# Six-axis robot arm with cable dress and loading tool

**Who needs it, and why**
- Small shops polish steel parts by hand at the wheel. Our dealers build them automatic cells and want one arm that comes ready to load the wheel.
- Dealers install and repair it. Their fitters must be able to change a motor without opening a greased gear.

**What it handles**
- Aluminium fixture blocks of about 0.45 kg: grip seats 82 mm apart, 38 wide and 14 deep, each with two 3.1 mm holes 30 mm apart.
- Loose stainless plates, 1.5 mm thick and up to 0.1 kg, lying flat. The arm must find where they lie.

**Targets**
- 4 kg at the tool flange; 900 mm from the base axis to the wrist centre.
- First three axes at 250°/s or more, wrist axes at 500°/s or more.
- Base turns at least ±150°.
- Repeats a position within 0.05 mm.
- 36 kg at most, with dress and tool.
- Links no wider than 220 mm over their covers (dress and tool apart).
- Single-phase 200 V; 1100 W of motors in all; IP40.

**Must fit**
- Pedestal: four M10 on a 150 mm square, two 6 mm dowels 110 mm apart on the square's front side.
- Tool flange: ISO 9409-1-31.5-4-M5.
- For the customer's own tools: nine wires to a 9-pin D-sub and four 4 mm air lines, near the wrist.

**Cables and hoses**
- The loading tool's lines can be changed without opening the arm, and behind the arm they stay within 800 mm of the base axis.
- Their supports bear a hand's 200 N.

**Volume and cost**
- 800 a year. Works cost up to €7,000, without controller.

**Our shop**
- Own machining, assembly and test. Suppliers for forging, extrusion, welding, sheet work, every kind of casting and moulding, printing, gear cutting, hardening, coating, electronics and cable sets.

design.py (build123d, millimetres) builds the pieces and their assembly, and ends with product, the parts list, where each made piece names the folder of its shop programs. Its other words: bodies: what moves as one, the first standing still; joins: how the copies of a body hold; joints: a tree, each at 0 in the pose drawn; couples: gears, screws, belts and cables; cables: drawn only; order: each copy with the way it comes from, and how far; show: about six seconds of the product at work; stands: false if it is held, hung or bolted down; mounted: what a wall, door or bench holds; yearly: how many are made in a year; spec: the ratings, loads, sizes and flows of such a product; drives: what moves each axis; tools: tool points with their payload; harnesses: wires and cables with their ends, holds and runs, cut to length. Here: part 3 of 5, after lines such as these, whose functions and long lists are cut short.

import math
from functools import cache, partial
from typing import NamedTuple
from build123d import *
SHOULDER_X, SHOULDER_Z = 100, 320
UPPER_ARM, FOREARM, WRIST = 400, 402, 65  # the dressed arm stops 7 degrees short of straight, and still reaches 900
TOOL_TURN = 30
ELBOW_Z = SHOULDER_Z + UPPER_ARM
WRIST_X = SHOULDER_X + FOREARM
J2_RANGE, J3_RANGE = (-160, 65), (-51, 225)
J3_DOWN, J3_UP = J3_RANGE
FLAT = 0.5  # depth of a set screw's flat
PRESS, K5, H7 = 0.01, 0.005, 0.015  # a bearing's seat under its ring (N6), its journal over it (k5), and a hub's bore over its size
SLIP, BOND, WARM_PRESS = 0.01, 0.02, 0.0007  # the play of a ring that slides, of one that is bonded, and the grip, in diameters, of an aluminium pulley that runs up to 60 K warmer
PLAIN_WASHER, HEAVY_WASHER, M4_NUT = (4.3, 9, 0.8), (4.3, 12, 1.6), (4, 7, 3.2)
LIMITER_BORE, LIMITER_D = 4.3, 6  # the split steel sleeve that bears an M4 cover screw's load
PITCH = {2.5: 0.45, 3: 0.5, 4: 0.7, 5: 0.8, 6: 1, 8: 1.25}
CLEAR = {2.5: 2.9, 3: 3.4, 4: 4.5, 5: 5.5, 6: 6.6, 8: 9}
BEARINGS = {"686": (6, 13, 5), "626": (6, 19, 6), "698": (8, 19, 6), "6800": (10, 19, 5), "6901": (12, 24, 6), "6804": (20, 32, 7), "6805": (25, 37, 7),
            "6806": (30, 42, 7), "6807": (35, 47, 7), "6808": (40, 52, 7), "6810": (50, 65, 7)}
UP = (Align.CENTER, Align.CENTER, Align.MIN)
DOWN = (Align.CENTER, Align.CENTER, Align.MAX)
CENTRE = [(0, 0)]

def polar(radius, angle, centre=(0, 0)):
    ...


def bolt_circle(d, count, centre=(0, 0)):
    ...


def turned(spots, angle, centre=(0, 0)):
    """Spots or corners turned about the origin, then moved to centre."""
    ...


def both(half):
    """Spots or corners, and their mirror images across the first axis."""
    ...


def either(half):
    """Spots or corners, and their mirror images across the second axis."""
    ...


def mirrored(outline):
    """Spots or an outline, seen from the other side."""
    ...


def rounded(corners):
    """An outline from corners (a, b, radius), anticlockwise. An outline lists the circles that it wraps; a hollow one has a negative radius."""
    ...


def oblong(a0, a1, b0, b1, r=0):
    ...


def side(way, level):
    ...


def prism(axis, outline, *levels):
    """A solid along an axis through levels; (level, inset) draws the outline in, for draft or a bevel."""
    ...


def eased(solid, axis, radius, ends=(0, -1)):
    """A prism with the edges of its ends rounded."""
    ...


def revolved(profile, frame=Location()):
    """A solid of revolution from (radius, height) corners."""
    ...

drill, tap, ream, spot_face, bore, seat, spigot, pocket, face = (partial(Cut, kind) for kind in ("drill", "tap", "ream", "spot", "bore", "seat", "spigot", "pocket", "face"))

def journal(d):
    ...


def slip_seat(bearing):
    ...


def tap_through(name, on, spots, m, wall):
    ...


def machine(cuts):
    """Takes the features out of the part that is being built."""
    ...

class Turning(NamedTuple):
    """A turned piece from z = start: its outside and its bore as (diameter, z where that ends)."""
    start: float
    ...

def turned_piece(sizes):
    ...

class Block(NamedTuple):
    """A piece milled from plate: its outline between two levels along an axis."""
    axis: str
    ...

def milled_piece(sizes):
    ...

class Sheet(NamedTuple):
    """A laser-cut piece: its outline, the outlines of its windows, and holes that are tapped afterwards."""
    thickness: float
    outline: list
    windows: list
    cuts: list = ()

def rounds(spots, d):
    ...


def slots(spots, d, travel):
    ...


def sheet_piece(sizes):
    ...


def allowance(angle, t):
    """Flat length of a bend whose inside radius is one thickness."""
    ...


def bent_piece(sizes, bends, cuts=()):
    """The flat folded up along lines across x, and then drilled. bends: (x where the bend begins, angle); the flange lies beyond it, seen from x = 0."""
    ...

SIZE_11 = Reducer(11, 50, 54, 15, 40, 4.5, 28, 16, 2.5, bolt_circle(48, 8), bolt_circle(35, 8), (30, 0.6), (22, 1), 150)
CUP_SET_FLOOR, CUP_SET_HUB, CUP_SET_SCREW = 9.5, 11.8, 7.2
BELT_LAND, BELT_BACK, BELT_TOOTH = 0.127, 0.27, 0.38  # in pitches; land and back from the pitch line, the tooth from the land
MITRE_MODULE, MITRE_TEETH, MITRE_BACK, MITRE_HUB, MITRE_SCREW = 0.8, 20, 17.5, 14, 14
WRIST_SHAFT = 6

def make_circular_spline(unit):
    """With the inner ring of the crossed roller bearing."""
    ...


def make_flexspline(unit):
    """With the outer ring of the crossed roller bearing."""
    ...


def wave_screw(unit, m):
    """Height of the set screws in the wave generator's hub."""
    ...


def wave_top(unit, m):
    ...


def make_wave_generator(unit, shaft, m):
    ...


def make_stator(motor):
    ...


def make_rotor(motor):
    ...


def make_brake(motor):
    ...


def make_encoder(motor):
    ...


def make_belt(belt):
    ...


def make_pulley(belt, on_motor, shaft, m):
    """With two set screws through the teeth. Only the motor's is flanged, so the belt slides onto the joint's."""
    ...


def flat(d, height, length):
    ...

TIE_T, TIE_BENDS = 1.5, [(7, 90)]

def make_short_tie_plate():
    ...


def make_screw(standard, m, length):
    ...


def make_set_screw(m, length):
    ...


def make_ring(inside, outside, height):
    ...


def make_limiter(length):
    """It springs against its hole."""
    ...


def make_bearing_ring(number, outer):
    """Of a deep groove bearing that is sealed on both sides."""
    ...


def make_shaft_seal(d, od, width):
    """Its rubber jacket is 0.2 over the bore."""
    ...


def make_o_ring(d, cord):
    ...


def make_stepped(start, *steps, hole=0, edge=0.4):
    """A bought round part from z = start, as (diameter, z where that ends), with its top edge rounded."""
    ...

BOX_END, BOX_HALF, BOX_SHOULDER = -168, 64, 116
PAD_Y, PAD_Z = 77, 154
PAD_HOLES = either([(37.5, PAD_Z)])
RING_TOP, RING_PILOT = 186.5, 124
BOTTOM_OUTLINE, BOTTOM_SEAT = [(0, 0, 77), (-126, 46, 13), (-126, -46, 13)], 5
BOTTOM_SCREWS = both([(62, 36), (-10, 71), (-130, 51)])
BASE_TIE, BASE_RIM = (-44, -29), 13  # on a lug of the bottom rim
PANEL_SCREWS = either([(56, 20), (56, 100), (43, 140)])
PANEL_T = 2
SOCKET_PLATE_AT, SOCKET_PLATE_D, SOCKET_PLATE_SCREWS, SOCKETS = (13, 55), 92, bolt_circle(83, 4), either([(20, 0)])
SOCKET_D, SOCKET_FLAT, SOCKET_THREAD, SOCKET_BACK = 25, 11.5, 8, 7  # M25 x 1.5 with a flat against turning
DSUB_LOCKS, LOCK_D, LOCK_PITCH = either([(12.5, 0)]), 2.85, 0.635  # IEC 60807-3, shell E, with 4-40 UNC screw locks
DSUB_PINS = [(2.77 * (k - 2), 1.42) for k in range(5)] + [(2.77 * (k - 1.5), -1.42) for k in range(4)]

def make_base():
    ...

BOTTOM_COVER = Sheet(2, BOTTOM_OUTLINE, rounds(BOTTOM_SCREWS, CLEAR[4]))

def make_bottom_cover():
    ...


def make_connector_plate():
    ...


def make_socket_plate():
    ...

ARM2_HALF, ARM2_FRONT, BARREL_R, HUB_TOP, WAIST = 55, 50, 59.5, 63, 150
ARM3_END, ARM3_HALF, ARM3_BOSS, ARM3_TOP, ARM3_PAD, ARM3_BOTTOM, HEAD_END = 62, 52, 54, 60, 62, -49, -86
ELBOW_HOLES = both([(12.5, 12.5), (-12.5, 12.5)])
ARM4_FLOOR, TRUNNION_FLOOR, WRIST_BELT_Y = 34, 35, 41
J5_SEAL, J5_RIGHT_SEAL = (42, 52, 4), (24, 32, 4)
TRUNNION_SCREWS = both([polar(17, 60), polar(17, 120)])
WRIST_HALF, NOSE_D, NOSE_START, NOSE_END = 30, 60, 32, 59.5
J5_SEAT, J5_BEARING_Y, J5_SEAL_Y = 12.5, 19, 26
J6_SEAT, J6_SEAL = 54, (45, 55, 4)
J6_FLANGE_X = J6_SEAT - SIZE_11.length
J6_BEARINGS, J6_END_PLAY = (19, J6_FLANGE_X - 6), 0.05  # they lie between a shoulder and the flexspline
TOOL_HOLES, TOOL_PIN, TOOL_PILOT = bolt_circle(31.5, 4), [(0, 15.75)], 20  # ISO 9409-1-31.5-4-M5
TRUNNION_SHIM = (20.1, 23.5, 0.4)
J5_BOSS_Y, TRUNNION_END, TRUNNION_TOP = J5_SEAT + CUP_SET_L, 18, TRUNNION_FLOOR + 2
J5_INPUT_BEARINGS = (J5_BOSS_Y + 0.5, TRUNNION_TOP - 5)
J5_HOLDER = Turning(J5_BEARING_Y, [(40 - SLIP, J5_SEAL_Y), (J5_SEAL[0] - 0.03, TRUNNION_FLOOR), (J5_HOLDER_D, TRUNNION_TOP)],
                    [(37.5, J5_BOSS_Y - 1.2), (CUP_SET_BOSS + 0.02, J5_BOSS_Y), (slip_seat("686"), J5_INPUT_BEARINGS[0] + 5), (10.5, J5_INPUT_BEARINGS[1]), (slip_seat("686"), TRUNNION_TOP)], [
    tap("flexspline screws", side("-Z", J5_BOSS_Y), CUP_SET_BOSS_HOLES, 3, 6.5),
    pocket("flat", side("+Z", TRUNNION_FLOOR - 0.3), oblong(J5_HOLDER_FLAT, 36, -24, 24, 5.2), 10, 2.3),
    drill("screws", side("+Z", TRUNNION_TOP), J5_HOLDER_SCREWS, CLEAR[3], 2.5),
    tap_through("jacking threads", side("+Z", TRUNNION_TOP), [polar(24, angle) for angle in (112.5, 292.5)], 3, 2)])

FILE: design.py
J5_SHAFT = Turning(0.5, [(WRIST_SHAFT, CUP_SET_FLOOR - 0.3), (8, J5_INPUT_BEARINGS[0] - J5_SEAT), (journal(WRIST_SHAFT), WRIST_BELT_Y + 3.5 - J5_SEAT)],
                   cuts=[flat(WRIST_SHAFT, WRIST_BELT_Y - J5_SEAT, 5.5), flat(WRIST_SHAFT, CUP_SET_SCREW - 1, 5.5)])
J6_TRUNNION = Turning(TRUNNION_END, [(20 - SLIP, J5_SEAL_Y + TRUNNION_SHIM[2]), (J5_RIGHT_SEAL[0] - 0.03, TRUNNION_FLOOR), (40, TRUNNION_TOP)],
                      [(slip_seat("686"), TRUNNION_END + 5), (10.5, TRUNNION_TOP - 5), (slip_seat("686"), TRUNNION_TOP)],
                      [drill("screws", side("+Z", TRUNNION_TOP), TRUNNION_SCREWS, CLEAR[3], 3), tap_through("jacking threads", side("+Z", TRUNNION_TOP), either([(16, 0)]), 3, 2)])
J6_CROSS_SHAFT = Turning(6, [(journal(WRIST_SHAFT), WRIST_BELT_Y + 3.5)], cuts=[flat(WRIST_SHAFT, MITRE_SCREW, 5.5), flat(WRIST_SHAFT, WRIST_BELT_Y, 5.5)])
J6_SHAFT = Turning(6, [(journal(WRIST_SHAFT), J6_BEARINGS[0] + 6), (journal(8), J6_FLANGE_X), (10, J6_SEAT - wave_top(SIZE_11, 3)), (WRIST_SHAFT, J6_SEAT - 1.5)],
                   cuts=[flat(WRIST_SHAFT, MITRE_SCREW, 5.5), flat(WRIST_SHAFT, J6_SEAT - wave_screw(SIZE_11, 3) + 0.6, 5.5)])
# The flange is the lid of the J6 grease room: its tool holes are blind, and its spline screws lie outside the O-ring.
TOOL_FLANGE = Turning(J6_SEAT - 2, [(J6_SEAL[0], WRIST - 5), (NOSE_D, WRIST)], cuts=[
    seat("circular spline", side("-Z", J6_SEAT), CENTRE, SIZE_11.spline_d + 0.02, 2),
    seat("tool pilot", side("+Z", WRIST - 4), CENTRE, TOOL_PILOT, 4),
    spot_face("spline screw heads", side("+Z", WRIST - 3), SIZE_11.spline_holes, 5, 3),
    drill("spline screws", side("+Z", WRIST - 3), SIZE_11.spline_holes, CLEAR[2.5], WRIST - 2.5 - J6_SEAT),
    tap("tool screws", side("+Z", WRIST), TOOL_HOLES, 5, 7.4),
    ream("tool pin", side("+Z", WRIST), TOOL_PIN, 5, 5)])


def make_j5_holder():
    return turned_piece(J5_HOLDER)


def make_j5_shaft():
    return turned_piece(J5_SHAFT)


def make_j6_trunnion():
    return turned_piece(J6_TRUNNION)


def make_j6_cross_shaft():
    return turned_piece(J6_CROSS_SHAFT)


def make_j6_shaft():
    return turned_piece(J6_SHAFT)


def make_tool_flange():
    return turned_piece(TOOL_FLANGE)


# ---------------------------------------------------------------- dress pack
CONDUIT_D, HOLDER_R, HOLDER_H, HOLDER_W, HOLDER_PITCH = 34.5, 32, 31, 27, 18
HOLDER_NUTS = either([(HOLDER_PITCH / 2, 0)])
END_HOLDER_HALF, END_HOLDER_H, END_HOLDER_W, END_HOLDER_FOOT, END_HOLDER_SPLIT = 38, 39, 30, 52, -5
RIB_PITCH, GROOVE_W, GROOVE_R, SHELL_R = 5.5, 2.5, CONDUIT_D / 2 + 2.5, 27
INSERT_W = 6
BASE_BRACKET_T, WRIST_BRACKET_T = 4, 4
ELBOW_BRACKET_T = 5
BRACKET_REAR, BRACKET_STEP, BRACKET_TIP, BRACKET_TOP, BASE_HOLDER_Z = -189, -52, 47, 186, 172
BASE_BRACKET_BENDS = either([(PAD_Y - BASE_BRACKET_T, 90)])


def along_leg(x):
    """Where a place on a leg of the base bracket lies in its flat."""
    return PAD_Y - BASE_BRACKET_T + allowance(90, BASE_BRACKET_T) + x - BRACKET_REAR - 2 * BASE_BRACKET_T


BASE_BRACKET = Sheet(BASE_BRACKET_T, rounded(either([(along_leg(BRACKET_TIP), PAD_Z - 10, 2), (along_leg(BRACKET_TIP), PAD_Z + 11, 2),
                                                     (along_leg(BRACKET_STEP), PAD_Z + 11, 2), (along_leg(BRACKET_STEP), BRACKET_TOP, 4)])),
                     rounds(either([(HOLDER_PITCH / 2, BASE_HOLDER_Z)]), CLEAR[5]))
BASE_BRACKET_CUTS = [drill("pad screws", side(way, 0).lifted(PAD_Y + BASE_BRACKET_T), [(z, x - BRACKET_REAR) for x, z in PAD_HOLES], CLEAR[8], BASE_BRACKET_T + 1) for way in ("+X", "-X")]
FRONT_HOLDER_X, REAR_HOLDER_X = 66, -125
ELBOW_BRACKET = Sheet(ELBOW_BRACKET_T, oblong(REAR_HOLDER_X - 15, FRONT_HOLDER_X + 13, -19, 19, 2),  # flat, to clear the upper arm
                      rounds(ELBOW_HOLES, CLEAR[4]) + rounds(both([(FRONT_HOLDER_X, HOLDER_PITCH / 2), (REAR_HOLDER_X, HOLDER_PITCH / 2)]), CLEAR[5]))
# The adapter lies between flange and tool, and its skirt reaches back over the wrist's nose. The clamp grips the skirt, so the conduit's end turns with the tool.
CLAMP_X, CLAMP_R, CLAMP_ARM, CLAMP_LUG_HALF, CLAMP_LUG_TOP = (46, 54), 41, 76, 14, 50
ADAPTER_D, ADAPTER_T = 68, 4
TOOL_FACE = WRIST + ADAPTER_T
TOOL_ADAPTER = Turning(CLAMP_X[0], [(ADAPTER_D, TOOL_FACE)], [(NOSE_D + 2, WRIST - 4.5), (NOSE_D + 0.02, WRIST), (TOOL_PILOT, TOOL_FACE)], [  # ISO 9409-1-31.5-4-M5
    drill("screws and pin", side("+Z", TOOL_FACE), TOOL_HOLES + TOOL_PIN, CLEAR[5], ADAPTER_T + 1)])
WRIST_BRACKET_Y, WRIST_BRACKET_Z, WRIST_BRACKET_HALF, FLAP_HALF, FLAP_L, END_HOLDER_ALONG = 90, -9, 16, 37, 19, 8
CLAMP_SCREWS, CLAMP_BOLT = turned(both([(48, 9), (68, 9)]), 0, (0, WRIST_BRACKET_Z)), [(sum(CLAMP_X) / 2, CLAMP_LUG_TOP - 5)]
WRIST_BRACKET_BENDS = [(WRIST_BRACKET_Y - 2 * WRIST_BRACKET_T, 90)]

WRIST_FLAP = WRIST_BRACKET_BENDS[0][0] + allowance(90, WRIST_BRACKET_T)
WRIST_BRACKET = Sheet(WRIST_BRACKET_T, turned(rounded(both([(WRIST_FLAP + FLAP_L, FLAP_HALF, 3), (WRIST_FLAP + 2, FLAP_HALF, 3), (WRIST_FLAP + 2, WRIST_BRACKET_HALF, 1.5),
                                                            (CLAMP_R - 2, WRIST_BRACKET_HALF, 3)])), 0, (0, WRIST_BRACKET_Z)),
                      rounds(CLAMP_SCREWS, CLEAR[4]) + rounds(turned(both([(FLAP_L - 8, 24)]), 0, (WRIST_FLAP, WRIST_BRACKET_Z)), CLEAR[5]))
WRIST_BRACKET_CUTS = [drill("holder screws", side("+X", WRIST_BRACKET_Y), turned(HOLDER_NUTS, 0, (-WRIST_BRACKET_Z, 2 * WRIST_BRACKET_T + END_HOLDER_ALONG)), CLEAR[5], WRIST_BRACKET_T + 1)]
CLAMP_LOW, CLAMP_HIGH, CLAMP_BLEND = WRIST_BRACKET_Z - WRIST_BRACKET_HALF, WRIST_BRACKET_Z + WRIST_BRACKET_HALF, 4.2
WRIST_CLAMP = Block("X", [(0, 0, CLAMP_R), (35, CLAMP_LOW - CLAMP_BLEND, -CLAMP_BLEND), (CLAMP_ARM - 3, CLAMP_LOW + 3, 3), (CLAMP_ARM - 3, CLAMP_HIGH - 3, 3),
                          (44, CLAMP_HIGH + CLAMP_BLEND, -CLAMP_BLEND), (0, 0, CLAMP_R),
                          *either([(CLAMP_LUG_HALF + CLAMP_BLEND, 41.5, -CLAMP_BLEND), (CLAMP_LUG_HALF - 1.5, CLAMP_LUG_TOP - 1.5, 1.5)])], *CLAMP_X, [
    seat("bore", side("+X", CLAMP_X[0] - 0.5), CENTRE, ADAPTER_D + 0.05, CLAMP_X[1] - CLAMP_X[0] + 0.5),
    pocket("slit", side("+X", CLAMP_X[0] - 0.3), oblong(-1.7, 1.7, ADAPTER_D / 2 - 4, CLAMP_LUG_TOP + 5, 1.6), 3, 9),
    tap_through("bracket screws", side("+X", CLAMP_X[1]), CLAMP_SCREWS, 4, CLAMP_X[1] - CLAMP_X[0]),
    drill("clamp screw", side("-Y", -CLAMP_LUG_HALF), CLAMP_BOLT, CLEAR[4], CLAMP_LUG_HALF - 1),
    tap_through("clamp thread", side("+Y", CLAMP_LUG_HALF), CLAMP_BOLT, 4, CLAMP_LUG_HALF - 1.7)])
# Places and directions of the wear protectors on the conduit.
PROTECTORS = [((-192, 69, 270), (0.25, 0.94, 0.23)), ((-222, 182, 287), (-0.63, 0.76, -0.15)), ((383, 40, 795), (0.86, 0.41, -0.31)), ((479, 109, 739), (0.76, 0.45, -0.47))]
PROTECTOR_D, PROTECTOR_L = 59, 45


def make_base_bracket():
    return bent_piece(BASE_BRACKET, BASE_BRACKET_BENDS, BASE_BRACKET_CUTS)


def make_elbow_bracket():
    return sheet_piece(ELBOW_BRACKET)


def flipped(sheet):
    """The flat seen from its other side."""
    return Sheet(sheet.thickness, mirrored(sheet.outline), [mirrored(window) for window in sheet.windows])


def make_wrist_bracket():
    return bent_piece(flipped(WRIST_BRACKET), WRIST_BRACKET_BENDS, WRIST_BRACKET_CUTS)


def make_tool_adapter():
    return turned_piece(TOOL_ADAPTER)


def make_wrist_clamp():
    return milled_piece(WRIST_CLAMP)


def holder_cuts(height):
    return [tap("nuts", side("-Y", -height), HOLDER_NUTS, 5, 9.5)]


def make_holder(kind):
    """A latched clamp with half shells in it, which grip the conduit by ribs or let it slide. The conduit runs along z and the foot looks toward -y."""
    with BuildPart() as holder:
        add(prism("Z", [(0, 0, HOLDER_R), (2 - HOLDER_R, -18, 2), (-19, 2 - HOLDER_H, 2), (19, 2 - HOLDER_H, 2), (HOLDER_R - 2, -18, 2)], -HOLDER_W / 2, HOLDER_W / 2))
        with Locations((HOLDER_R, -6), (-HOLDER_R, -6)):  # hinge and latch
            Box(5, 18, 16)
            with Locations((0, -2)):
                Box(6, 1.5, HOLDER_W, mode=Mode.SUBTRACT)
        Hole(CONDUIT_D / 2 + 0.25)
        if kind == "sliding":
            add(revolved(both([(CONDUIT_D / 2 + 0.75, 8), (GROOVE_R, HOLDER_W / 2), (0, HOLDER_W / 2)])), mode=Mode.SUBTRACT)
        else:
            with Locations((0, 0, -6), (0, 0, 0), (0, 0, 6)):
                Cylinder(GROOVE_R, 3, mode=Mode.SUBTRACT)
        machine(holder_cuts(HOLDER_H))
    return holder.part


def make_end_holder():
    """The heavy clamp at the conduit's end. Its ribbed half shells keep the conduit and let it swivel, and hold the cable insert."""
    half, front, foot = END_HOLDER_HALF, END_HOLDER_W / 2, END_HOLDER_FOOT / 2
    with BuildPart() as holder:
        add(eased(prism("Z", [(0, -2, half - 1), *either([(2 - half, 10, 2), (2 - half, -11, 2), (2 - foot, 2 - END_HOLDER_H, 2)])], -front, front), "Z", 0.8))
        with BuildSketch(Plane.XY.offset(front), Plane.XY.offset(-front)):  # seams round the half shells, and between foot and cap
            with Locations((0, END_HOLDER_SPLIT)):
                Rectangle(2 * half + 2, 0.6)
            Circle(SHELL_R + 0.6)
            Circle(SHELL_R, mode=Mode.SUBTRACT)
        extrude(amount=1.2, both=True, mode=Mode.SUBTRACT)
        with Locations(*either([(half, END_HOLDER_SPLIT)])):  # hinge and latch, each a knuckle in a recess
            Box(6, 11, END_HOLDER_W - 6, mode=Mode.SUBTRACT)
        with Locations(*either([(half - 4.5, END_HOLDER_SPLIT)])):
            Cylinder(4.2, END_HOLDER_W / 2)
            Hole(1.5)
        with Locations(*either([(half, 6)])):  # the catches on the cap
            Box(3, 8, END_HOLDER_W - 10)
        Hole(CONDUIT_D / 2 + 0.25)
        with Locations(*((0, 0, k * RIB_PITCH) for k in range(-2, 2))):
            Cylinder(GROOVE_R, GROOVE_W, mode=Mode.SUBTRACT)
        with Locations((0, 0, front)):  # notches round the mouth
            with PolarLocations(CONDUIT_D / 2 + 2, 8, 22.5):
                Box(11, 4.5, 12, mode=Mode.SUBTRACT)
        machine(holder_cuts(END_HOLDER_H))
    return holder.part


def make_protector():
    r, bore_r, half = PROTECTOR_D / 2, CONDUIT_D / 2 + 0.1, PROTECTOR_L / 2
    with BuildPart() as ball:
        with BuildSketch(Plane.XZ):
            Circle(r)
            with Locations((bore_r, 0)):
                Rectangle(r, 2 * half, align=(Align.MIN, Align.CENTER), mode=Mode.INTERSECT)
            with Locations((r, 0)):  # groove for the band round the halves
                Rectangle(2.5, 4, mode=Mode.SUBTRACT)
        revolve(axis=Axis.Z)
        with BuildSketch(Plane.XZ):  # seam between the halves
            Circle(r + 1)
            Circle(r - 0.8, mode=Mode.SUBTRACT)
        extrude(amount=0.4, both=True, mode=Mode.SUBTRACT)
        with PolarLocations(r, 4, 69, 56):  # notches for the band's catch
            Box(6, 4, 4, mode=Mode.SUBTRACT)
    return ball.part


def make_cable_insert():
    """Slit rubber, with a rib that lies in the middle groove of the end holder."""
    r = CONDUIT_D / 2 + 0.5
    with BuildPart() as insert:
        add(revolved(both([(r + 1.5, GROOVE_W / 2 - 0.1), (r, GROOVE_W / 2 - 0.1), (r, INSERT_W / 2), (6, INSERT_W / 2)])))
    return insert.part


# ---------------------------------------------------------------- tool: z out of the adapter's face, x the way the camera looks
FRAME_T, FRAME_NEAR, FRAME_FAR, FRAME_SIDE, FRAME_STEP, FRAME_END = 12, -45, 24, -67, 33, 91
FRAME_PILOT, FRAME_SCREW_SEAT, TOOL_TIE = 3, 6, (-14, FRAME_T / 2)
BRACKET_SCREWS, EJECTOR_SCREWS = [(1, 6), (19, 6)], [(75, 6)]
DECK_TOP, DECK_START, DECK_FAR, CHANNEL_W = 24, 30, -4, 24
GRIPPER_AT, GRIPPER_L, GRIPPER_W, GRIPPER_T = (-36, 5), 88, 20, 12
GRIPPER_Y, GRIPPER_Z = GRIPPER_AT
CHANNEL_FLOOR, CHANNEL_SCREW, RAIL_SCREW = DECK_TOP - 3, [(45, -42)], [(38, -18)]
DECK_PINS, DECK_SCREWS = (turned(both([(x, 22)]), 0, (0, GRIPPER_Y)) for x in (66, 83))
BAR_SCREWS, GRIPPER_SCREWS = turned(either([(11, FRAME_T / 2)]), 0, (GRIPPER_Y, 0)), turned(either([(38, 0)]), 0, GRIPPER_AT)
FRAME = Block("Z", rounded([(-22, FRAME_NEAR, 3), (FRAME_STEP, FRAME_NEAR, 4.2), (FRAME_STEP, FRAME_SIDE, 1), (FRAME_END, FRAME_SIDE, 1), (FRAME_END, FRAME_FAR, 2),
                            (-22, FRAME_FAR, 2)]), -FRAME_PILOT, FRAME_T, [
    spigot("flange face", side("-Z", 0), CENTRE, (TOOL_PILOT + 4, 400), FRAME_PILOT),
    spigot("pilot", side("-Z", 0), CENTRE, (TOOL_PILOT - 0.02, TOOL_PILOT + 6), FRAME_PILOT),  # ISO 9409-1
    spot_face("flange screw heads", side("+Z", FRAME_SCREW_SEAT), TOOL_HOLES, 10, FRAME_T - FRAME_SCREW_SEAT),
    drill("flange screws", side("+Z", FRAME_SCREW_SEAT), TOOL_HOLES, CLEAR[5], FRAME_SCREW_SEAT + 1),
    pocket("slot for the flange pin", side("-Z", 7), turned(both([(0, 0.5, 2.52)]), 0, *TOOL_PIN), 4, 7),
    tap_through("deck's front screws", side("+Z", FRAME_T), CHANNEL_SCREW + RAIL_SCREW, 4, FRAME_T),
    ream("deck pins", side("+Z", FRAME_T), DECK_PINS, 5, FRAME_T + 1),
    spot_face("deck screw heads", side("-Z", FRAME_SCREW_SEAT), DECK_SCREWS, 10, FRAME_SCREW_SEAT),
    drill("deck screws", side("-Z", FRAME_SCREW_SEAT), DECK_SCREWS, CLEAR[5], FRAME_T - FRAME_SCREW_SEAT + 1),
    tap("camera bracket", side("-Y", FRAME_NEAR), BRACKET_SCREWS, 4, 8),
    tap("ejector", side("-Y", FRAME_SIDE), EJECTOR_SCREWS, 3, 8),
    tap("tie plate", side("+Y", FRAME_FAR), [TOOL_TIE], 4, 5.8),
    tap("cross bar", side("+X", FRAME_END), BAR_SCREWS, 5, 10)])
# The deck doubles the frame, and gives the cross bar a face of twice the height.
DECK = Block("Z", rounded([(DECK_START, FRAME_SIDE, 1), (FRAME_END, FRAME_SIDE, 0.5), (FRAME_END, DECK_FAR, 0.5), (DECK_START, DECK_FAR, 12)]), FRAME_T, DECK_TOP, [
    pocket("channel", side("+Z", CHANNEL_FLOOR), oblong(DECK_START - 12, FRAME_END + 12, GRIPPER_Y - CHANNEL_W / 2, GRIPPER_Y + CHANNEL_W / 2, 6), 10, DECK_TOP - CHANNEL_FLOOR),
    drill("front screws", side("+Z", DECK_TOP), CHANNEL_SCREW + RAIL_SCREW, CLEAR[4], DECK_TOP - FRAME_T + 1),
    ream("pins", side("+Z", DECK_TOP), DECK_PINS, 5.02, DECK_TOP - FRAME_T + 1),
    tap_through("frame screws", side("+Z", DECK_TOP), DECK_SCREWS, 5, DECK_TOP - FRAME_T),
    drill("spare dowel hole", side("-Y", FRAME_SIDE), [(74, (FRAME_T + DECK_TOP) / 2)], 6, 6)])
CAMERA_SEAT_Z, CAMERA_Z, CAMERA_T, CAMERA_Y, CAMERA_X = 76, 85, 28, (FRAME_NEAR - 6, FRAME_NEAR + 40), (-49, 34)
LENS_AT, LENS_D, LIGHT_X, LIGHT_D, LIGHT_T = (sum(CAMERA_Y) / 2, CAMERA_Z + CAMERA_T / 2), 35, 74, 88, 18
SEAT_SCREWS, CAMERA_SCREWS = [(1, CAMERA_SEAT_Z + 4.5), (21, CAMERA_SEAT_Z + 4.5)], [(x, LENS_AT[0] + y) for x in (-1, 23) for y in (-8, 14)]
LIGHT_SCREWS = bolt_circle(70, 4, LENS_AT)
CAMERA_BRACKET = Block("Y", rounded([(-8, 1, 3), (28, 1, 3), (30, CAMERA_Z, 1), (-14, CAMERA_Z, 1), (-14, 68, 1), (-8, 62, 6)]), CAMERA_Y[0], FRAME_NEAR, [
    *(pocket("slot", side("-Y", FRAME_NEAR + 0.3), slot, 4, 7) for slot in slots(BRACKET_SCREWS, CLEAR[4], 4)),
    drill("seat screws", side("-Y", CAMERA_Y[0]), SEAT_SCREWS, CLEAR[3], 7)])
CAMERA_SEAT = Block("Z", oblong(-14, 30, FRAME_NEAR, CAMERA_Y[1], 1), CAMERA_SEAT_Z, CAMERA_Z, [
    drill("camera screws", side("+Z", CAMERA_Z), CAMERA_SCREWS, CLEAR[3], 10), tap("bracket screws", side("-Y", FRAME_NEAR), SEAT_SCREWS, 3, 8)])
LIGHT_PLATE_T, LIGHT_PLATE_FLAT = 6, 27
LIGHT_PLATE = Block("X", turned([(0, 0, LIGHT_D / 2), (-18, -52, 5), (18, -52, 5)], 0, LENS_AT), LIGHT_X - LIGHT_PLATE_T, LIGHT_X, [
    pocket("notch", side("+X", LIGHT_X - LIGHT_PLATE_T - 0.3), turned(oblong(LIGHT_PLATE_FLAT, 56, -7, 7, 4.5), 0, LENS_AT), 8, LIGHT_PLATE_T + 0.3),
    seat("lens", side("+X", LIGHT_X - LIGHT_PLATE_T - 0.5), [LENS_AT], LENS_D + 0.05, LIGHT_PLATE_T + 0.5),
    drill("light screws", side("+X", LIGHT_X), LIGHT_SCREWS, CLEAR[3], LIGHT_PLATE_T + 1),
    tap_through("set screw", side("+Y", LENS_AT[0] + LIGHT_PLATE_FLAT), [(LIGHT_X - LIGHT_PLATE_T / 2, LENS_AT[1])], 3, 10)])
BAR_NEAR, BAR_HEEL, BAR_END, BAR_BACK, BAR_ARM_T, BAR_FRONT, GRIPPER_X = -86, 14, 50, -14, 8, 102, 97
HEAD_AT, CUP_SCREWS = (82.5, 13.5), [(14, 10), (14, 30)]  # the suction head on the bar, and its screws from there
CROSS_BAR = Block("X", rounded([(BAR_NEAR, BAR_BACK, 0.5), (BAR_HEEL, BAR_BACK, 0.5), (BAR_HEEL, DECK_TOP - BAR_ARM_T, 4.2), (BAR_END, DECK_TOP - BAR_ARM_T, 0.5),
                                (BAR_END, DECK_TOP, 0.5), (BAR_NEAR, DECK_TOP, 0.5)]), FRAME_END, BAR_FRONT, [
    pocket("gripper seat", side("+X", GRIPPER_X), turned(oblong(-GRIPPER_L / 2 - 2.2, GRIPPER_L / 2 + 16, -GRIPPER_W / 2 - 0.05, GRIPPER_W / 2 + 0.05, 2.2), 0, GRIPPER_AT), 4, BAR_FRONT - GRIPPER_X),
    pocket("notch", side("+X", GRIPPER_X), oblong(BAR_NEAR - 8, BAR_NEAR + 12, GRIPPER_Z - 6.5, GRIPPER_Z + 6.5, 2.2), 4, BAR_FRONT - GRIPPER_X),
    spot_face("frame screw heads", side("+X", GRIPPER_X - 3), BAR_SCREWS, 10, 3),
    drill("frame screws", side("+X", GRIPPER_X - 3), BAR_SCREWS, CLEAR[5], 4),
    tap_through("gripper screws", side("+X", GRIPPER_X), GRIPPER_SCREWS, 4, GRIPPER_X - FRAME_END),
    tap_through("holder screws", side("+Z", DECK_TOP), turned(CUP_SCREWS, 0, HEAD_AT), 4, BAR_ARM_T)])
# Jaw, spacer and finger: z outward from the jaw's face, y from the gripper's foot.
JAW_FACE, JAW_T, JAW_TOP, JAW_SLIDE, JAW_STROKE, SPACER_T, CLAW_T = 27, 13, 34, 17, 5, 14, 12
JAW_RESERVE = 1  # stroke that is left when the fingers meet the work
CLAW_ROOT, CLAW_KNEE, CLAW_TIP, CLAW_ROOT_HALF, CLAW_HALF, ARCH_R = GRIPPER_T + 0.5, 38, 50, 8, 18.5, 12
CLAW_SCREWS, CLAW_SCREW_SEAT = [(0, 18), (0, 29)], SPACER_T + CLAW_T - 4.5
CLAW_PINS, CLAW_PIN_D, CLAW_PIN_L, CLAW_PIN_DEPTH = either([(15, 44)]), 3, 8, 5  # they key the fingers into the carrier
CLAW_OUTLINE = rounded(either([(CLAW_ROOT_HALF, CLAW_ROOT, 2), (CLAW_HALF, CLAW_KNEE, 2), (CLAW_HALF, CLAW_TIP, 1)]))
CLAW = Block("Z", CLAW_OUTLINE, SPACER_T, SPACER_T + CLAW_T, [
    pocket("arch", side("+Z", SPACER_T - 0.3), [(0, CLAW_TIP - 1, ARCH_R), (0, CLAW_TIP + 4, ARCH_R)], 10, CLAW_T + 0.3),
    spot_face("screw heads", side("+Z", CLAW_SCREW_SEAT), CLAW_SCREWS, 8, 4.5), drill("screws", side("+Z", CLAW_SCREW_SEAT), CLAW_SCREWS, CLEAR[4], CLAW_T - 3.5),
    ream("pins", side("-Z", SPACER_T), CLAW_PINS, CLAW_PIN_D, CLAW_PIN_DEPTH + 0.2)])
SPACER = Block("Z", rounded(either([(CLAW_ROOT_HALF, CLAW_ROOT, 2), (CLAW_HALF - 0.5, CLAW_KNEE - 1.5, 1)])), 0, SPACER_T, [
    drill("screws", side("+Z", SPACER_T), CLAW_SCREWS, CLEAR[4], SPACER_T + 1)])
CARRIER_X, CARRIER_SOLE, CARRIER_END, CARRIER_Z, CARRIER_HALF, NEST_HALF = 134, 148, 161, (-30, 41), 44, 24
# The suction head, from the near rear corner of its foot.
HEAD_W, HEAD_H, HEAD_FOOT, CUP_X, CUP_L, CUPS = 72, 54, 8, 47, 32, [(15, 14), (64, 8), (64, 39)]
VACUUM_PORT, CUP_PLUGS = (CUP_X - 8, CUPS[1][0] - 0.5), [side("+Y", HEAD_W), side("-Y", 0)]
CROSS_WAY = [(VACUUM_PORT[0], CUPS[0][1])]
CUP_HOLDER = Block("X", rounded([(0, 0, 1), (HEAD_W, 0, 3), (HEAD_W, HEAD_H - 8, 3), (HEAD_W - 10, HEAD_H, 3), (27, HEAD_H, 3), (0, 28, 3)]), 0, CUP_X, [
    pocket("step", side("-X", CUP_X - 14), rounded([(-14, HEAD_FOOT, 8), (40, HEAD_FOOT, 1), (40, -16, 8), (HEAD_W + 14, -16, 8), (HEAD_W + 14, HEAD_H + 14, 8), (-14, HEAD_H + 14, 8)]), 14, CUP_X - 14),
    tap("cups", side("+X", CUP_X), CUPS, 5, 6),
    drill("spare hole", side("+Z", HEAD_H), [(CUP_X - 7, 56)], 3.5, 4),
    drill("vacuum way", side("-Z", 0), [VACUUM_PORT], 3.5, 41),
    tap("vacuum port", side("-Z", 0), [VACUUM_PORT], 5, 5.5),
    *(drill("cross way", on, CROSS_WAY, 4, depth) for on, depth in zip(CUP_PLUGS, (40, 34))),
    *(tap("plug", on, CROSS_WAY, 5, 7.5) for on in CUP_PLUGS),
    *(pocket("slot", side("-Z", HEAD_FOOT + 0.3), slot, 4, HEAD_FOOT + 0.3) for slot in slots(CUP_SCREWS, CLEAR[4], 16))])
BLANK = Sheet(1.5, rounded([(6, 0, 3), (55, -23, 12), (97, -9, 5), (97, 8, 1), (90, 8, 1), (90, 37, 2), (62, 52, 8), (6, 32, 8)]), rounds([(42, -10), (74, -6), (82, 12), (50, 28)], 2))


def make_tool_frame():
    return milled_piece(FRAME)


def make_deck():
    return milled_piece(DECK)


def make_camera_bracket():
    return milled_piece(CAMERA_BRACKET)


def make_camera_seat():
    return milled_piece(CAMERA_SEAT)


def make_light_plate():
    return milled_piece(LIGHT_PLATE)


def make_claw():
    return milled_piece(CLAW)


def make_finger_spacer():
    return milled_piece(SPACER)


def make_carrier():
    """A solid block, with a seat for a finger on each side and a shallow stepped nest for the work."""
    (low, high), half, grip = CARRIER_Z, CARRIER_HALF, JAW_FACE + SPACER_T
    seat_low, seat_high = GRIPPER_Z - CLAW_HALF - 0.5, GRIPPER_Z + CLAW_HALF + 0.5
    section = either([(half - 3, low, 0), (half, low + 3, 0), (half, seat_low, 0), (half - 1, seat_low, 0), (half - 1, seat_high, 0), (half, seat_high, 0),
                      (half, high - 3, 0), (half - 3, high, 0), (NEST_HALF, high, 0), (NEST_HALF, high - 1, 0)])
    with BuildPart() as carrier:
        add(prism("X", turned(section, 0, (GRIPPER_Y, 0)), CARRIER_X, CARRIER_END))
        machine([pocket("nest", side("+Z", high - 3), oblong(CARRIER_X, CARRIER_SOLE, GRIPPER_Y - NEST_HALF, GRIPPER_Y + NEST_HALF), 0, 3)])
        for on in (side("+Y", GRIPPER_Y + grip), side("-Y", GRIPPER_Y - grip)):
            machine([pocket("finger seat", on, oblong(CARRIER_X, CARRIER_SOLE, seat_low, seat_high), 0, half - grip),
                     seat("pin holes", on.lifted(-4), [(GRIPPER_X + b, GRIPPER_Z + a) for a, b in CLAW_PINS], CLAW_PIN_D + 0.1, 4)])
        add(prism("X", oblong(GRIPPER_Y + half - 1, GRIPPER_Y + half + 7, -2, seat_high - 1, 1), CARRIER_END - 4, CARRIER_END))  # the tab that clocks it in its rack
    return carrier.part


def make_cross_bar():
    return milled_piece(CROSS_BAR)


def make_cup_holder():
    return milled_piece(CUP_HOLDER)


def make_blank():
    return sheet_piece(BLANK)


C_MOUNT_D, C_MOUNT_PITCH, C_MOUNT_L = 25.4, 0.794, 4  # C-mount, 1-32 UN
CAMERA_FRONT = side("+X", CAMERA_X[1])
CAMERA = Block("X", oblong(*CAMERA_Y, CAMERA_Z, CAMERA_Z + CAMERA_T, 1), *CAMERA_X, [
    tap("feet", side("-Z", CAMERA_Z), CAMERA_SCREWS, 3, 6), bore("lens mount", CAMERA_FRONT.lifted(-6), [LENS_AT], C_MOUNT_D, 6)])
GRIPPER_SCREW_SEAT = 6.5
GRIPPER_PORTS = {"opening": (6.5, GRIPPER_T / 2), "closing": (-6.5, GRIPPER_T / 2)}
EJECTOR_START, EJECTOR_BACK, EJECTOR_SEAM, FILTER_END, VALVE_END, VALVE_FACE, PORT_Z = 35, -15, -1, 75, 66, -96, -7
EJECTOR_PORTS = {"supply": (48, PORT_Z), "blow": (58, PORT_Z), "vacuum": (76, PORT_Z)}
SILENCER_AT, NOZZLE_AT, THROTTLE_AT = ((x, PORT_Z) for x in (41, 51, 61))
EJECTOR_CUTS = [
    bore("screw head", side("-Y", BAR_NEAR + 6), EJECTOR_SCREWS, 6.2, 6), drill("screw", side("-Y", BAR_NEAR), EJECTOR_SCREWS, CLEAR[3], FRAME_SIDE - BAR_NEAR),
    drill("push-in ports", side("+Y", FRAME_SIDE), list(EJECTOR_PORTS.values()), 4, 12), tap("front ports", side("-Y", VALVE_FACE), [SILENCER_AT, NOZZLE_AT, THROTTLE_AT], 5, 5),
    drill("hand release", side("+Z", EJECTOR_SEAM), [(SILENCER_AT[0] + 5, VALVE_FACE + 5)], 2.5, 1)]
NOZZLE_STEM, NOZZLE_SWIVEL = 13, 50
FITTING_H, FITTING_REACH = 12, 18.5
PORT_THREAD, BARB_H, BARB_ROOT = 2.9, 3.5, 4.5  # of the miniature M5 fittings
LIGHT_CUTS = [tap("back", side("-X", LIGHT_X), LIGHT_SCREWS, 3, 6)]
JAW_CUTS = [tap("finger screws", side("+Z", 0), CLAW_SCREWS, 4, JAW_T)]


def make_ring_light():
    r = LIGHT_D / 2
    with BuildPart() as light:
        add(revolved([(24, 0), (r, 0), (r, LIGHT_T), (r - 6, LIGHT_T), (24, 6)], side("+X", LIGHT_X).frame(LENS_AT)))
        machine(LIGHT_CUTS)
    return light.part


def make_ejector():
    """A long body with the filter's hood on it; the valve head and the vacuum block lie behind it. Its end bears on the cross bar."""
    with BuildPart() as ejector:
        add(prism("X", oblong(BAR_NEAR, FRAME_SIDE, EJECTOR_SEAM, FRAME_T, 0.6), EJECTOR_START, FRAME_END))
        add(prism("X", rounded([(BAR_NEAR + 1, FRAME_T, 0), (FRAME_SIDE - 1, FRAME_T, 0), (FRAME_SIDE - 1, FRAME_T + 4, 3.5), (BAR_NEAR + 1, FRAME_T + 4, 3.5)]), EJECTOR_START, FILTER_END))
        add(prism("X", oblong(BAR_NEAR, FRAME_SIDE, EJECTOR_BACK, EJECTOR_SEAM, 0.6), VALVE_END + 1, FRAME_END))
        add(prism("Z", oblong(EJECTOR_START + 1, VALVE_END, VALVE_FACE, FRAME_SIDE, 0.6), 2 * PORT_Z - EJECTOR_SEAM, EJECTOR_SEAM))
        machine(EJECTOR_CUTS)
    return ejector.part


def make_silencer():
    """A sintered plug in a hexagon body, on an M5 stud."""
    with BuildPart() as silencer:
        add([make_stepped(-PORT_THREAD, (5, 0), (7.6, 7)), make_nut(5, 8, 4)])
        with Locations((0, 0, 7)):
            Hole(2.8, 1.5)
    return silencer.part


def make_throttle():
    """A needle with a lock nut and a slotted knob, on an M5 stud. It sets the nozzle's air."""
    with BuildPart() as throttle:
        add([make_stepped(-PORT_THREAD, (5, 0), (6, 5), (8.6, 9)), make_nut(5, 8, 3.5)])
        with Locations((0, 0, 9)):
            Hole(2.5, 1)
            Box(0.8, 5, 4, mode=Mode.SUBTRACT)
    return throttle.part


def make_gripper():
    """A flat air gripper: z along its stroke, y from its foot to the jaws, which run in a T-slot."""
    section, half = oblong(-GRIPPER_W / 2, GRIPPER_W / 2, 0, GRIPPER_T, 1), GRIPPER_L / 2
    with BuildPart() as case:
        add(prism("Z", section, (-half, 0.4), (half, 0.4)))
        for low, high in ((-half, 1.5 - half), (2 - half, half - 2), (half - 1.5, half)):  # the barrel between its two end caps
            add(prism("Z", section, low, high))
        with Locations(*either([(GRIPPER_W / 2, GRIPPER_T - 3)])):  # grooves for switches
            Box(2.4, 2, GRIPPER_L - 4, mode=Mode.SUBTRACT)
        for way in (1, -1):
            ends = sorted((way * (JAW_FACE - JAW_SLIDE - JAW_RESERVE), way * (JAW_FACE + JAW_STROKE)))
            add(prism("Z", rounded(either([(3.55, 2.95, 0), (3.55, 8.05, 0), (2.05, 8.05, 0), (2.05, GRIPPER_T, 0)])), *ends), mode=Mode.SUBTRACT)
        add(prism("Z", oblong(-3.55, 3.55, 2.95, 8.05), -JAW_FACE, JAW_FACE), mode=Mode.SUBTRACT)
        holes = [(GRIPPER_Z - z, y - GRIPPER_Y) for y, z in GRIPPER_SCREWS]
        machine([bore("heads", side("+Y", GRIPPER_SCREW_SEAT), holes, 7.5, GRIPPER_T), drill("screws", side("+Y", GRIPPER_SCREW_SEAT), holes, CLEAR[4], GRIPPER_T),
                 drill("push-in ports", side("-Z", -half), list(GRIPPER_PORTS.values()), 4, 12)])
    return case.part


def make_jaw():
    with BuildPart() as jaw:
        add(prism("Z", oblong(-GRIPPER_W / 2, GRIPPER_W / 2, GRIPPER_T + 0.1, GRIPPER_T + 11, 0.5), -JAW_T, 0))
        add(prism("Z", oblong(-CLAW_ROOT_HALF, CLAW_ROOT_HALF, GRIPPER_T + 1, JAW_TOP, 0.5), -JAW_T, 0))
        add(prism("Z", rounded(either([(3.5, 3, 0), (3.5, 8, 0), (2, 8, 0), (2, GRIPPER_T + 1, 0)])), -JAW_SLIDE, 0))
        add(prism("Z", oblong(0.5, 3.5, 3, 8), -2 * JAW_SLIDE, -JAW_SLIDE))  # piston rod
        machine(JAW_CUTS)
    return jaw.part


def make_suction_cup():
    """On a stem with an M5 stud."""
    with BuildPart() as cup:
        add(revolved([(0, -5), (2.5, -5), (2.5, 8), (4, 9), (4, 12), (2.5, 13), (2.5, 17), (4.5, 18), (4.5, 22), (3.5, 23), (6, 26), (4, 28), (6.5, CUP_L), (5.5, CUP_L), (0, CUP_L - 3)]))
        with BuildSketch():
            RegularPolygon(4, 6, major_radius=False)
        extrude(amount=4)
        Hole(1, 2 * CUP_L)
        Cylinder(1, CUP_L, align=UP, mode=Mode.SUBTRACT)
    return cup.part


def make_push_in_elbow():
    leg = side("+X", 0).frame((0, FITTING_H))
    with BuildPart() as fitting:
        add([make_stepped(-4, (5, 4), (10, FITTING_H + 5), edge=3), make_nut(4, 8, 4), leg * make_stepped(0, (10.5, FITTING_REACH - 2.2), (8, FITTING_REACH))])
        add([make_stepped(-4, (2.5, FITTING_H)), leg * make_stepped(-2, (4, FITTING_REACH + 1))], mode=Mode.SUBTRACT)
    return fitting.part


def make_nozzle():
    """A swivel nozzle on an M5 stud."""
    with BuildPart() as nozzle:
        needle = Pos(0, 0, NOZZLE_STEM) * Rot(0, NOZZLE_SWIVEL, 0)
        add([make_stepped(-4, (5, 0), (6, NOZZLE_STEM - 5), (8, NOZZLE_STEM + 4), edge=3), Rot(0, 0, 30) * make_nut(5, 8, 5)])
        add(needle * make_stepped(0, (4, 50), (2.4, 57), edge=0.2))
        add([Solid.make_cylinder(1, NOZZLE_STEM + 5, Plane.XY.offset(-4)), needle * Solid.make_cylinder(0.7, 57)], mode=Mode.SUBTRACT)
    return nozzle.part


def make_dsub():
    """A 9-pin socket (IEC 60807-3, shell E) with clinch nuts; its flange lies behind the panel, on z = 0."""
    with BuildPart() as socket:
        add(prism("Z", oblong(-9.6, 9.6, -5.3, 5.3, 2), -5, 0))
        add(prism("Z", oblong(-15.4, 15.4, -6.25, 6.25, 1), -0.8, 0))
        add(prism("Z", rounded(either([(7.2, -4, 2), (8.6, 4, 2)])), 0, 6.2))
        with Locations(*DSUB_LOCKS):
            Cylinder(2.4, 3.5, align=DOWN)
            Hole(LOCK_D / 2)
        with Locations(*((*pin, 6.2) for pin in DSUB_PINS)):
            Hole(0.55, 4)
    return socket.part


def make_screw_lock():
    with BuildPart() as lock:
        with BuildSketch():
            RegularPolygon(2.4, 6, major_radius=False, rotation=30)
        extrude(amount=4.8)
        Cylinder(LOCK_D / 2, 5, align=DOWN)
        with Locations((0, 0, 4.8)):
            Hole(LOCK_D / 2, 4)
    return lock.part


def make_round_socket():
    """It goes through its panel from behind with the wires on, and its flange bears on z = 0."""
    with BuildPart() as socket:
        add(make_stepped(-SOCKET_BACK, (23, -3), (30, 0), (SOCKET_D, SOCKET_THREAD), (22.5, 22)))
        add(prism("Z", oblong(SOCKET_FLAT, SOCKET_D, -10, 10), 0, SOCKET_THREAD), mode=Mode.SUBTRACT)
        with Locations((0, 0, 22)):
            Hole(10, 12)
    return socket.part


def make_nut(d, across, height):
    with BuildPart() as nut:
        with BuildSketch():
            RegularPolygon(across / 2, 6, major_radius=False)
        extrude(amount=height)
        Hole(d / 2)
    return nut.part


def make_push_in_stud():
    """A miniature push-in fitting with a round body, which a key turns from inside."""
    with BuildPart() as fitting:
        add(make_stepped(-PORT_THREAD, (5, 0), (8, 11), (6, 12), (7.7, 13), hole=2))
        with Locations((0, 0, 13)):
            Hole(2, 12)
    return fitting.part


def make_barb_elbow():
    """A miniature banjo on a hollow M5 bolt."""
    leg = side("+X", 0).frame((0, BARB_H))
    with BuildPart() as fitting:
        add([make_stepped(-PORT_THREAD, (5, 0), (7, 6.5), edge=0.2), leg * make_stepped(0, (4.5, BARB_ROOT), edge=0.2)])
        with BuildSketch(Plane.XY.offset(6.5)):
            RegularPolygon(3.5, 6, major_radius=False)
        extrude(amount=2.5)
        add([make_stepped(-PORT_THREAD, (2.4, BARB_H + 1.5)), leg * make_stepped(0, (1.8, BARB_ROOT + 1))], mode=Mode.SUBTRACT)
    return fitting.part


# ---------------------------------------------------------------- the list of parts
class Entry(NamedTuple):
    bodies: list
    make: object
    places: list
    record: dict


PARTS, JOINS, JOINTS, COUPLES, DRIVES = {}, [], [], [], []
FLOOR, SHOULDER, ELBOW, CENTRE_OF_WRIST = Location(), Pos(SHOULDER_X, 0, SHOULDER_Z), Pos(SHOULDER_X, 0, ELBOW_Z), Pos(WRIST_X, 0, ELBOW_Z)
WAIST_FOOT, NECK = SHOULDER * Pos(0, 0, HUB_TOP), ELBOW * side("+X", 0).frame()
FLANGE = CENTRE_OF_WRIST * side("+X", 0).frame(heading=180 + TOOL_TURN)
TOOL = FLANGE * Pos(0, 0, TOOL_FACE)
OVER = Rot(180, 0, 0)
LUG_T = 0.8
WHITE, DARK = "#e9e9ee paint", "#4a4238 paint"
CASTING, COVER = dict(material="aluminium A356", finish=WHITE), dict(material="ABS", finish="#e9e9ee plastic")
ALUMINIUM, SHAFT_STEEL = dict(material="aluminium 6061-T6", finish="aluminium"), dict(material="steel C45", finish="steel")
STUD_STEEL = dict(material="alloy steel 42CrMo4", finish="blackened steel")
STAINLESS, ZINC_SHEET, DARK_SHEET = dict(material="stainless steel 303", finish="stainless steel"), dict(material="steel DC01", finish="zinc steel"), dict(material="mild steel S235", finish=DARK)


def part(name, body, make, places, **record):
    places = places if isinstance(places, list) else [places]
    PARTS[name] = Entry(body if isinstance(body, list) else [body] * len(places), make, places, record)


def made(name, body, make, places, stuff, **record):
    part(name, body, make, places, folder=make.__name__.removeprefix("make_"), **stuff, **record)


def copies(*names):
    return [f"{name}-{k + 1}" for name in names for k in range(len(PARTS[name].places))]


def join(name, other, how, number=1):
    JOINS.extend([copy, f"{other}-{number}", how] for copy in copies(name))


def frames(link, on, spots):
    return [link * on.frame(spot) for spot in spots]


def axis_of(place):
    return [round(v, 6) for v in Plane(place).z_dir]


def thread(d, start, end, male=True, pitch=None):
    return {"male": male, "d": d, "pitch": pitch or PITCH[d], "from": list(start), "to": list(end)}


def threads(cuts):
    return [thread(cut.size, cut.side.at(spot), cut.side.lifted(-cut.depth).at(spot), False) for cut in cuts if cut.kind == "tap" for spot in cut.spots]


def cross_threads(height, m, inner, outer):
    return [thread(m, (*polar(inner, angle), height), (*polar(outer, angle), height), False) for angle in (0, -90)]


def screws(name, body, link, on, spots, m, length, standard="ISO4762", washer=None):
    """Screws, set screws, stop bolts and plugs go in with medium thread lock, except those of the plastic covers, the board and the earth stud."""
    if washer:
        record = dict(bought="ISO7089 M4") if washer is PLAIN_WASHER else dict(bought="heavy washer DIN 7349, {} x {} x {}".format(*washer), material="steel", finish="zinc steel")
        part(name + " washer", body, partial(make_ring, *washer), frames(link, on, spots), **record)
        on = on.lifted(washer[2])
    part(name + " screw", body, partial(make_screw, standard, m, length), frames(link, on, spots), bought=f"{standard} M{m}x{length}", finish="zinc steel")


def set_screws(name, body, place, shaft, m, length):
    """One bears on the shaft's flat, the other on its round."""
    places = [place * side("+X", shaft / 2 - FLAT + length).frame(), place * side("-Y", -shaft / 2 - length).frame()]
    part(name + " set screw", body, partial(make_set_screw, m, length), places, bought=f"ISO4026 M{m}x{length}")

def bearing(name, number, place, shaft, housing, on_shaft=None, in_housing=None):
    d, od, width = BEARINGS[number]
    record = dict(bought=f"BEARING {number}") if d <= 25 else dict(bought=f"thin section ball bearing {number}, {d} x {od} x {width}", material="bearing steel", finish="bright steel", grams=od // 3)
    for ring, holder, how in ((" inner ring", shaft, on_shaft), (" outer ring", housing, in_housing)):
        part(name + ring, PARTS[holder].bodies[0], partial(make_bearing_ring, number, holder is housing), place, **record)
        if how:
            join(name + ring, holder, how)


def shaft_seal(name, size, place, housing):
    kind = "type A" if size[2] > 4 else "type G, a light lip with no garter"
    part(name, PARTS[housing].bodies[0], partial(make_shaft_seal, *size), place, bought="rotary shaft seal {} x {} x {}, ".format(*size) + kind, material="rubber NBR", finish="black rubber",
         grams=size[1] * size[2] // 35)
    join(name, housing, "press")


def o_ring(name, body, size, place):
    part(name, body, partial(make_o_ring, *size), place, bought="ORING {}x{}".format(*size))


def pins(name, body, link, on, spots, housing, d=4, length=8, depth=4.5, copy=1):
    part(name, body, partial(make_stepped, 0, (d + PRESS, length)), frames(link, on.lifted(-depth), spots), bought=f"ISO2338 {d}x{length}")
    join(name, housing, "press", copy)


def buffers(name, body, places, m, d, height):
    part(name, body, partial(make_stepped, -7.5, (m, 0), (d, height)), places, bought=f"hardened stop bolt M{m}, head {d} x {height} with a urethane face", material="alloy steel",
         finish="black steel", threads=[thread(m, (0, 0, 0), (0, 0, -7.5))])


def cover_screws(name, cover, link, on, spots, floor, length, copy=1):
    """Each clamps a compression limiter onto the casting, and its head only keeps the plastic."""
    body = PARTS[cover].bodies[0]
    part(name + " limiter", body, partial(make_limiter, floor), frames(link, on, spots), bought=f"split compression limiter M4, {LIMITER_BORE} x {LIMITER_D} x {floor}",
         material="spring steel", finish="zinc steel")
    join(name + " limiter", cover, "press", copy)
    screws(name, body, link, on.lifted(floor), spots, 4, length)


def earth_screw(name, body, link, on, spot):
    """It clamps a ring lug of the protective earth on a bare land."""
    screws(name + " earth", body, link, on.lifted(LUG_T), [spot], 4, 8)


def tie(name, body, place, make, length):
    made(name + " tie plate", body, make, place, ZINC_SHEET)
    screws(name + " tie plate", body, place, side("+Z", TIE_T), CENTRE, 4, length)


def dsub(name, body, place, panel):
    part(name, body, make_dsub, place, bought="D-sub socket, 9 pins, solder cups, 4-40 clinch nuts", material="steel", finish="nickel", grams=6,
         threads=[thread(LOCK_D, (*spot, 0), (*spot, -3.5), False, LOCK_PITCH) for spot in DSUB_LOCKS])
    part(name + " lock", body, make_screw_lock, frames(place, side("+Z", panel), DSUB_LOCKS), bought="D-sub screw lock 4-40", material="brass", finish="nickel",
         threads=[thread(LOCK_D, (0, 0, 0), (0, 0, -5), pitch=LOCK_PITCH)])


def hinge(name, on, moves, place, **more):
    JOINTS.append({"name": name, "type": "hinge", "on": on, "moves": moves, "at": list(place.position), "axis": axis_of(place), **more})


def sense(joint, place):
    return round(Vector(next(j["axis"] for j in JOINTS if j["name"] == joint)).dot(Vector(axis_of(place))))


def reducer(joint, unit, place, spline_body, flex_body, shaft_place, shaft, m, spline_seat, spline_screw, flange_screw, carrier=None):
    """A strain wave unit with its screws. spline_seat: how far the spline screws' heads lie behind the circular spline."""
    sold = dict(bought=f"strain wave reducer, open unit {unit.size} with crossed roller bearing, {unit.ratio} to 1", material="alloy steel", finish="grey steel")
    made_fast = [thread(unit.m, (*spot, 0), (*spot, 0.55 * unit.length), False) for spot in unit.spline_holes]
    part(f"{joint} circular spline", spline_body, partial(make_circular_spline, unit), place, **sold, grams=round(0.34 * unit.grams), threads=made_fast)
    part(f"{joint} flexspline", flex_body, partial(make_flexspline, unit), place, **sold, grams=round(0.52 * unit.grams))
    part(f"{joint} wave generator", f"{joint} input", partial(make_wave_generator, unit, shaft, m), shaft_place, **sold, grams=round(0.14 * unit.grams),
         threads=cross_threads(wave_screw(unit, m), m, shaft / 2, shaft / 2 + m + 2))
    set_screws(f"{joint} wave generator", f"{joint} input", shaft_place * Pos(0, 0, wave_screw(unit, m)), shaft, m, m + 1)
    screws(f"{joint} spline", spline_body, place, side("-Z", -spline_seat), unit.spline_holes, unit.m, spline_screw)
    screws(f"{joint} flexspline", flex_body, place, side("-Z", unit.heads), unit.flange_holes, unit.m, flange_screw)
    o_ring(f"{joint} O-ring", spline_body, unit.o_ring, place * Pos(0, 0, 0.4 * unit.o_ring[1]))
    o_ring(f"{joint} output O-ring", flex_body, unit.flange_ring, place * Pos(0, 0, unit.length - 0.4 * unit.flange_ring[1]))
    hinge(f"{joint} input", carrier or spline_body, f"{joint} input", shaft_place)
    ratio = unit.ratio + 1 if carrier else -unit.ratio
    COUPLES.append({"follows": f"{joint} input", "drive": joint, "ratio": ratio * sense(joint, shaft_place), "unit": True,
                    "between": [f"{joint} wave generator-1", f"{joint} circular spline-1" if carrier else f"{joint} flexspline-1"]})


def pulley(name, body, place, belt, on_motor, shaft, m, make=None):
    teeth = belt.motor_teeth if on_motor else belt.joint_teeth
    root = belt.tip(teeth) - BELT_TOOTH * belt.pitch
    if make:
        made(name, body, make, place, ALUMINIUM)
    else:
        part(name, body, partial(make_pulley, belt, on_motor, shaft, m), place, material="aluminium 6061", finish="aluminium", threads=cross_threads(0, m, shaft / 2, root),
             bought=f"timing pulley, {belt.pitch} mm pitch, {teeth} teeth, {belt.width} mm belt, bore {shaft}, {'two' if on_motor else 'no'} flanges")
    set_screws(name, body, place, shaft, m, min(2 * m, int(root - shaft / 2)))


def drive(joint, body, motor, belt, place, drop, turn, plate, shaft, m, made_pulley=None, driven="input"):
    """Motor, plate, pulleys and belt. place: the joint's pulley, with x toward the motor; drop: from there to the motor's face; turn: of the motor on its plate."""
    rotor, wheel = f"{joint} rotor", place * Pos(belt.centres, 0, 0)
    flange = wheel * Pos(0, 0, -drop)
    sold = dict(bought=f"AC servo motor {motor.watts} W 200 V, {motor.torque} N m, 6000 rpm, with 24 V spring brake {motor.brake_torque} N m and 17-bit absolute encoder", material="steel")
    for name, make, share, finish in (("stator", make_stator, 0.52, "black paint"), ("brake", make_brake, 0.24, "grey steel"), ("encoder", make_encoder, 0.06, "black plastic")):
        part(f"{joint} motor {name}", body, partial(make, motor), flange * Rot(0, 0, turn), **sold, finish=finish, grams=round(share * motor.grams))
    part(f"{joint} motor rotor", rotor, partial(make_rotor, motor), flange, **sold, finish="bright steel", grams=round(0.18 * motor.grams))
    made(f"{joint} motor plate", body, plate, flange, ZINC_SHEET | dict(material="mild steel S235"))
    screws(f"{joint} motor", body, flange, side("-Z", -motor.flange), motor.holes, motor.m, motor.flange + motor.m)
    pulley(f"{joint} motor pulley", rotor, wheel, belt, True, motor.shaft_d, m)
    pulley(f"{joint} pulley", f"{joint} {driven}", place, belt, False, shaft, m, made_pulley)
    part(f"{joint} belt", body, partial(make_belt, belt), place, bought=f"timing belt, {belt.pitch} mm pitch, {belt.width} wide, endless, {belt.teeth} teeth", material="rubber",
         finish="black rubber", grams=round(belt.teeth * belt.pitch ** 2 * belt.width / 1400, 1), flexible=True)
    hinge(rotor, body, rotor, flange)
    COUPLES.append({"follows": rotor, "drive": f"{joint} {driven}", "between": [f"{joint} motor pulley-1", f"{joint} pulley-1"], "belt": f"{joint} belt-1"})


def axis(joint, on, moves, place, travel, rated, peak, speed, **more):
    hinge(joint, on, moves, place, range=travel)
    DRIVES.append({"joint": joint, "by": [f"{joint} motor stator-1", f"{joint} motor rotor-1"], "rated": rated, "peak": peak, "speed": speed, "brake": True, **more})


# Rated: the motor's torque through belt and reducer at 70%, or the reducer's lasting torque if that is less. Peak: what the reducer bears.
J3_DRESSED_UP = 83
axis("J1", "base", "arm 1", Pos(0, 0, RING_TOP), [-170, 170], 105, 157, 275)
axis("J2", "arm 1", "arm 2", SHOULDER * side("-Y", 0).frame(), list(J2_RANGE), 105, 157, 275)
axis("J3", "arm 2", "arm 3", ELBOW * side("-Y", 0).frame(), [J3_DOWN, J3_DRESSED_UP], 42, 82, 289)
axis("J4", "arm 3", "arm 4", ELBOW * side("+X", ARM3_END).frame(), [-200, 200], 6, 20, 555)  # after 0.035 N m for the seal and the bearings of its hollow input shaft
axis("J5", "arm 4", "arm 5", CENTRE_OF_WRIST * side("-Y", 0).frame(), [-135, 135], 5.4, 16, 555)
axis("J6", "arm 5", "arm 6", FLANGE * Pos(0, 0, J6_SEAT), [-360 - TOOL_TURN, 360 - TOOL_TURN], 3.5, 8.3, 720, **{"with": "J5"})

# Base and J1
made("Base", "base", make_base, FLOOR, CASTING)
made("Bottom cover", "base", make_bottom_cover, Pos(0, 0, BOTTOM_SEAT - BOTTOM_COVER.thickness), ZINC_SHEET)
screws("Bottom cover", "base", FLOOR, side("-Z", BOTTOM_SEAT - BOTTOM_COVER.thickness), BOTTOM_SCREWS, 4, 10, "ISO7380")
tie("Base", "base", side("+Z", BASE_RIM).frame(BASE_TIE, -90), make_short_tie_plate, 8)
PANEL = side("+X", BOX_END - PANEL_T)
PANEL_OUTSIDE = side("-X", BOX_END - PANEL_T)
made("Connector plate", "base", make_connector_plate, PANEL.frame(), ZINC_SHEET)
screws("Connector plate", "base", FLOOR, PANEL_OUTSIDE, PANEL_SCREWS, 4, 8)
SOCKET_PANEL = PANEL_OUTSIDE.frame(SOCKET_PLATE_AT)
made("Socket plate", "base", make_socket_plate, SOCKET_PANEL, ZINC_SHEET)
screws("Socket plate", "base", SOCKET_PANEL, side("+Z", PANEL_T), SOCKET_PLATE_SCREWS, 3, 6)
SOCKET_PLACES = [SOCKET_PANEL * side("+Z", 0).frame(spot, 90) for spot in SOCKETS]
for name, place in zip(("Power", "Signal"), SOCKET_PLACES):
    part(f"{name} socket", "base", make_round_socket, place, bought=f"circular panel socket, rear mount with jam nut, 37 pins, 250 V 5 A, keyed for {name.lower()}", material="brass", finish="nickel",
         grams=60, threads=[thread(SOCKET_D, (0, 0, 0), (0, 0, SOCKET_THREAD), pitch=1.5)])
part("Socket nut", "base", partial(make_nut, SOCKET_D, 30, 3.5), [place * Pos(0, 0, PANEL_T) for place in SOCKET_PLACES], bought="mounting nut of a circular socket's 25 mm shell", material="brass",
     finish="nickel", threads=[thread(SOCKET_D, (0, 0, 0), (0, 0, 3.5), False, 1.5)])
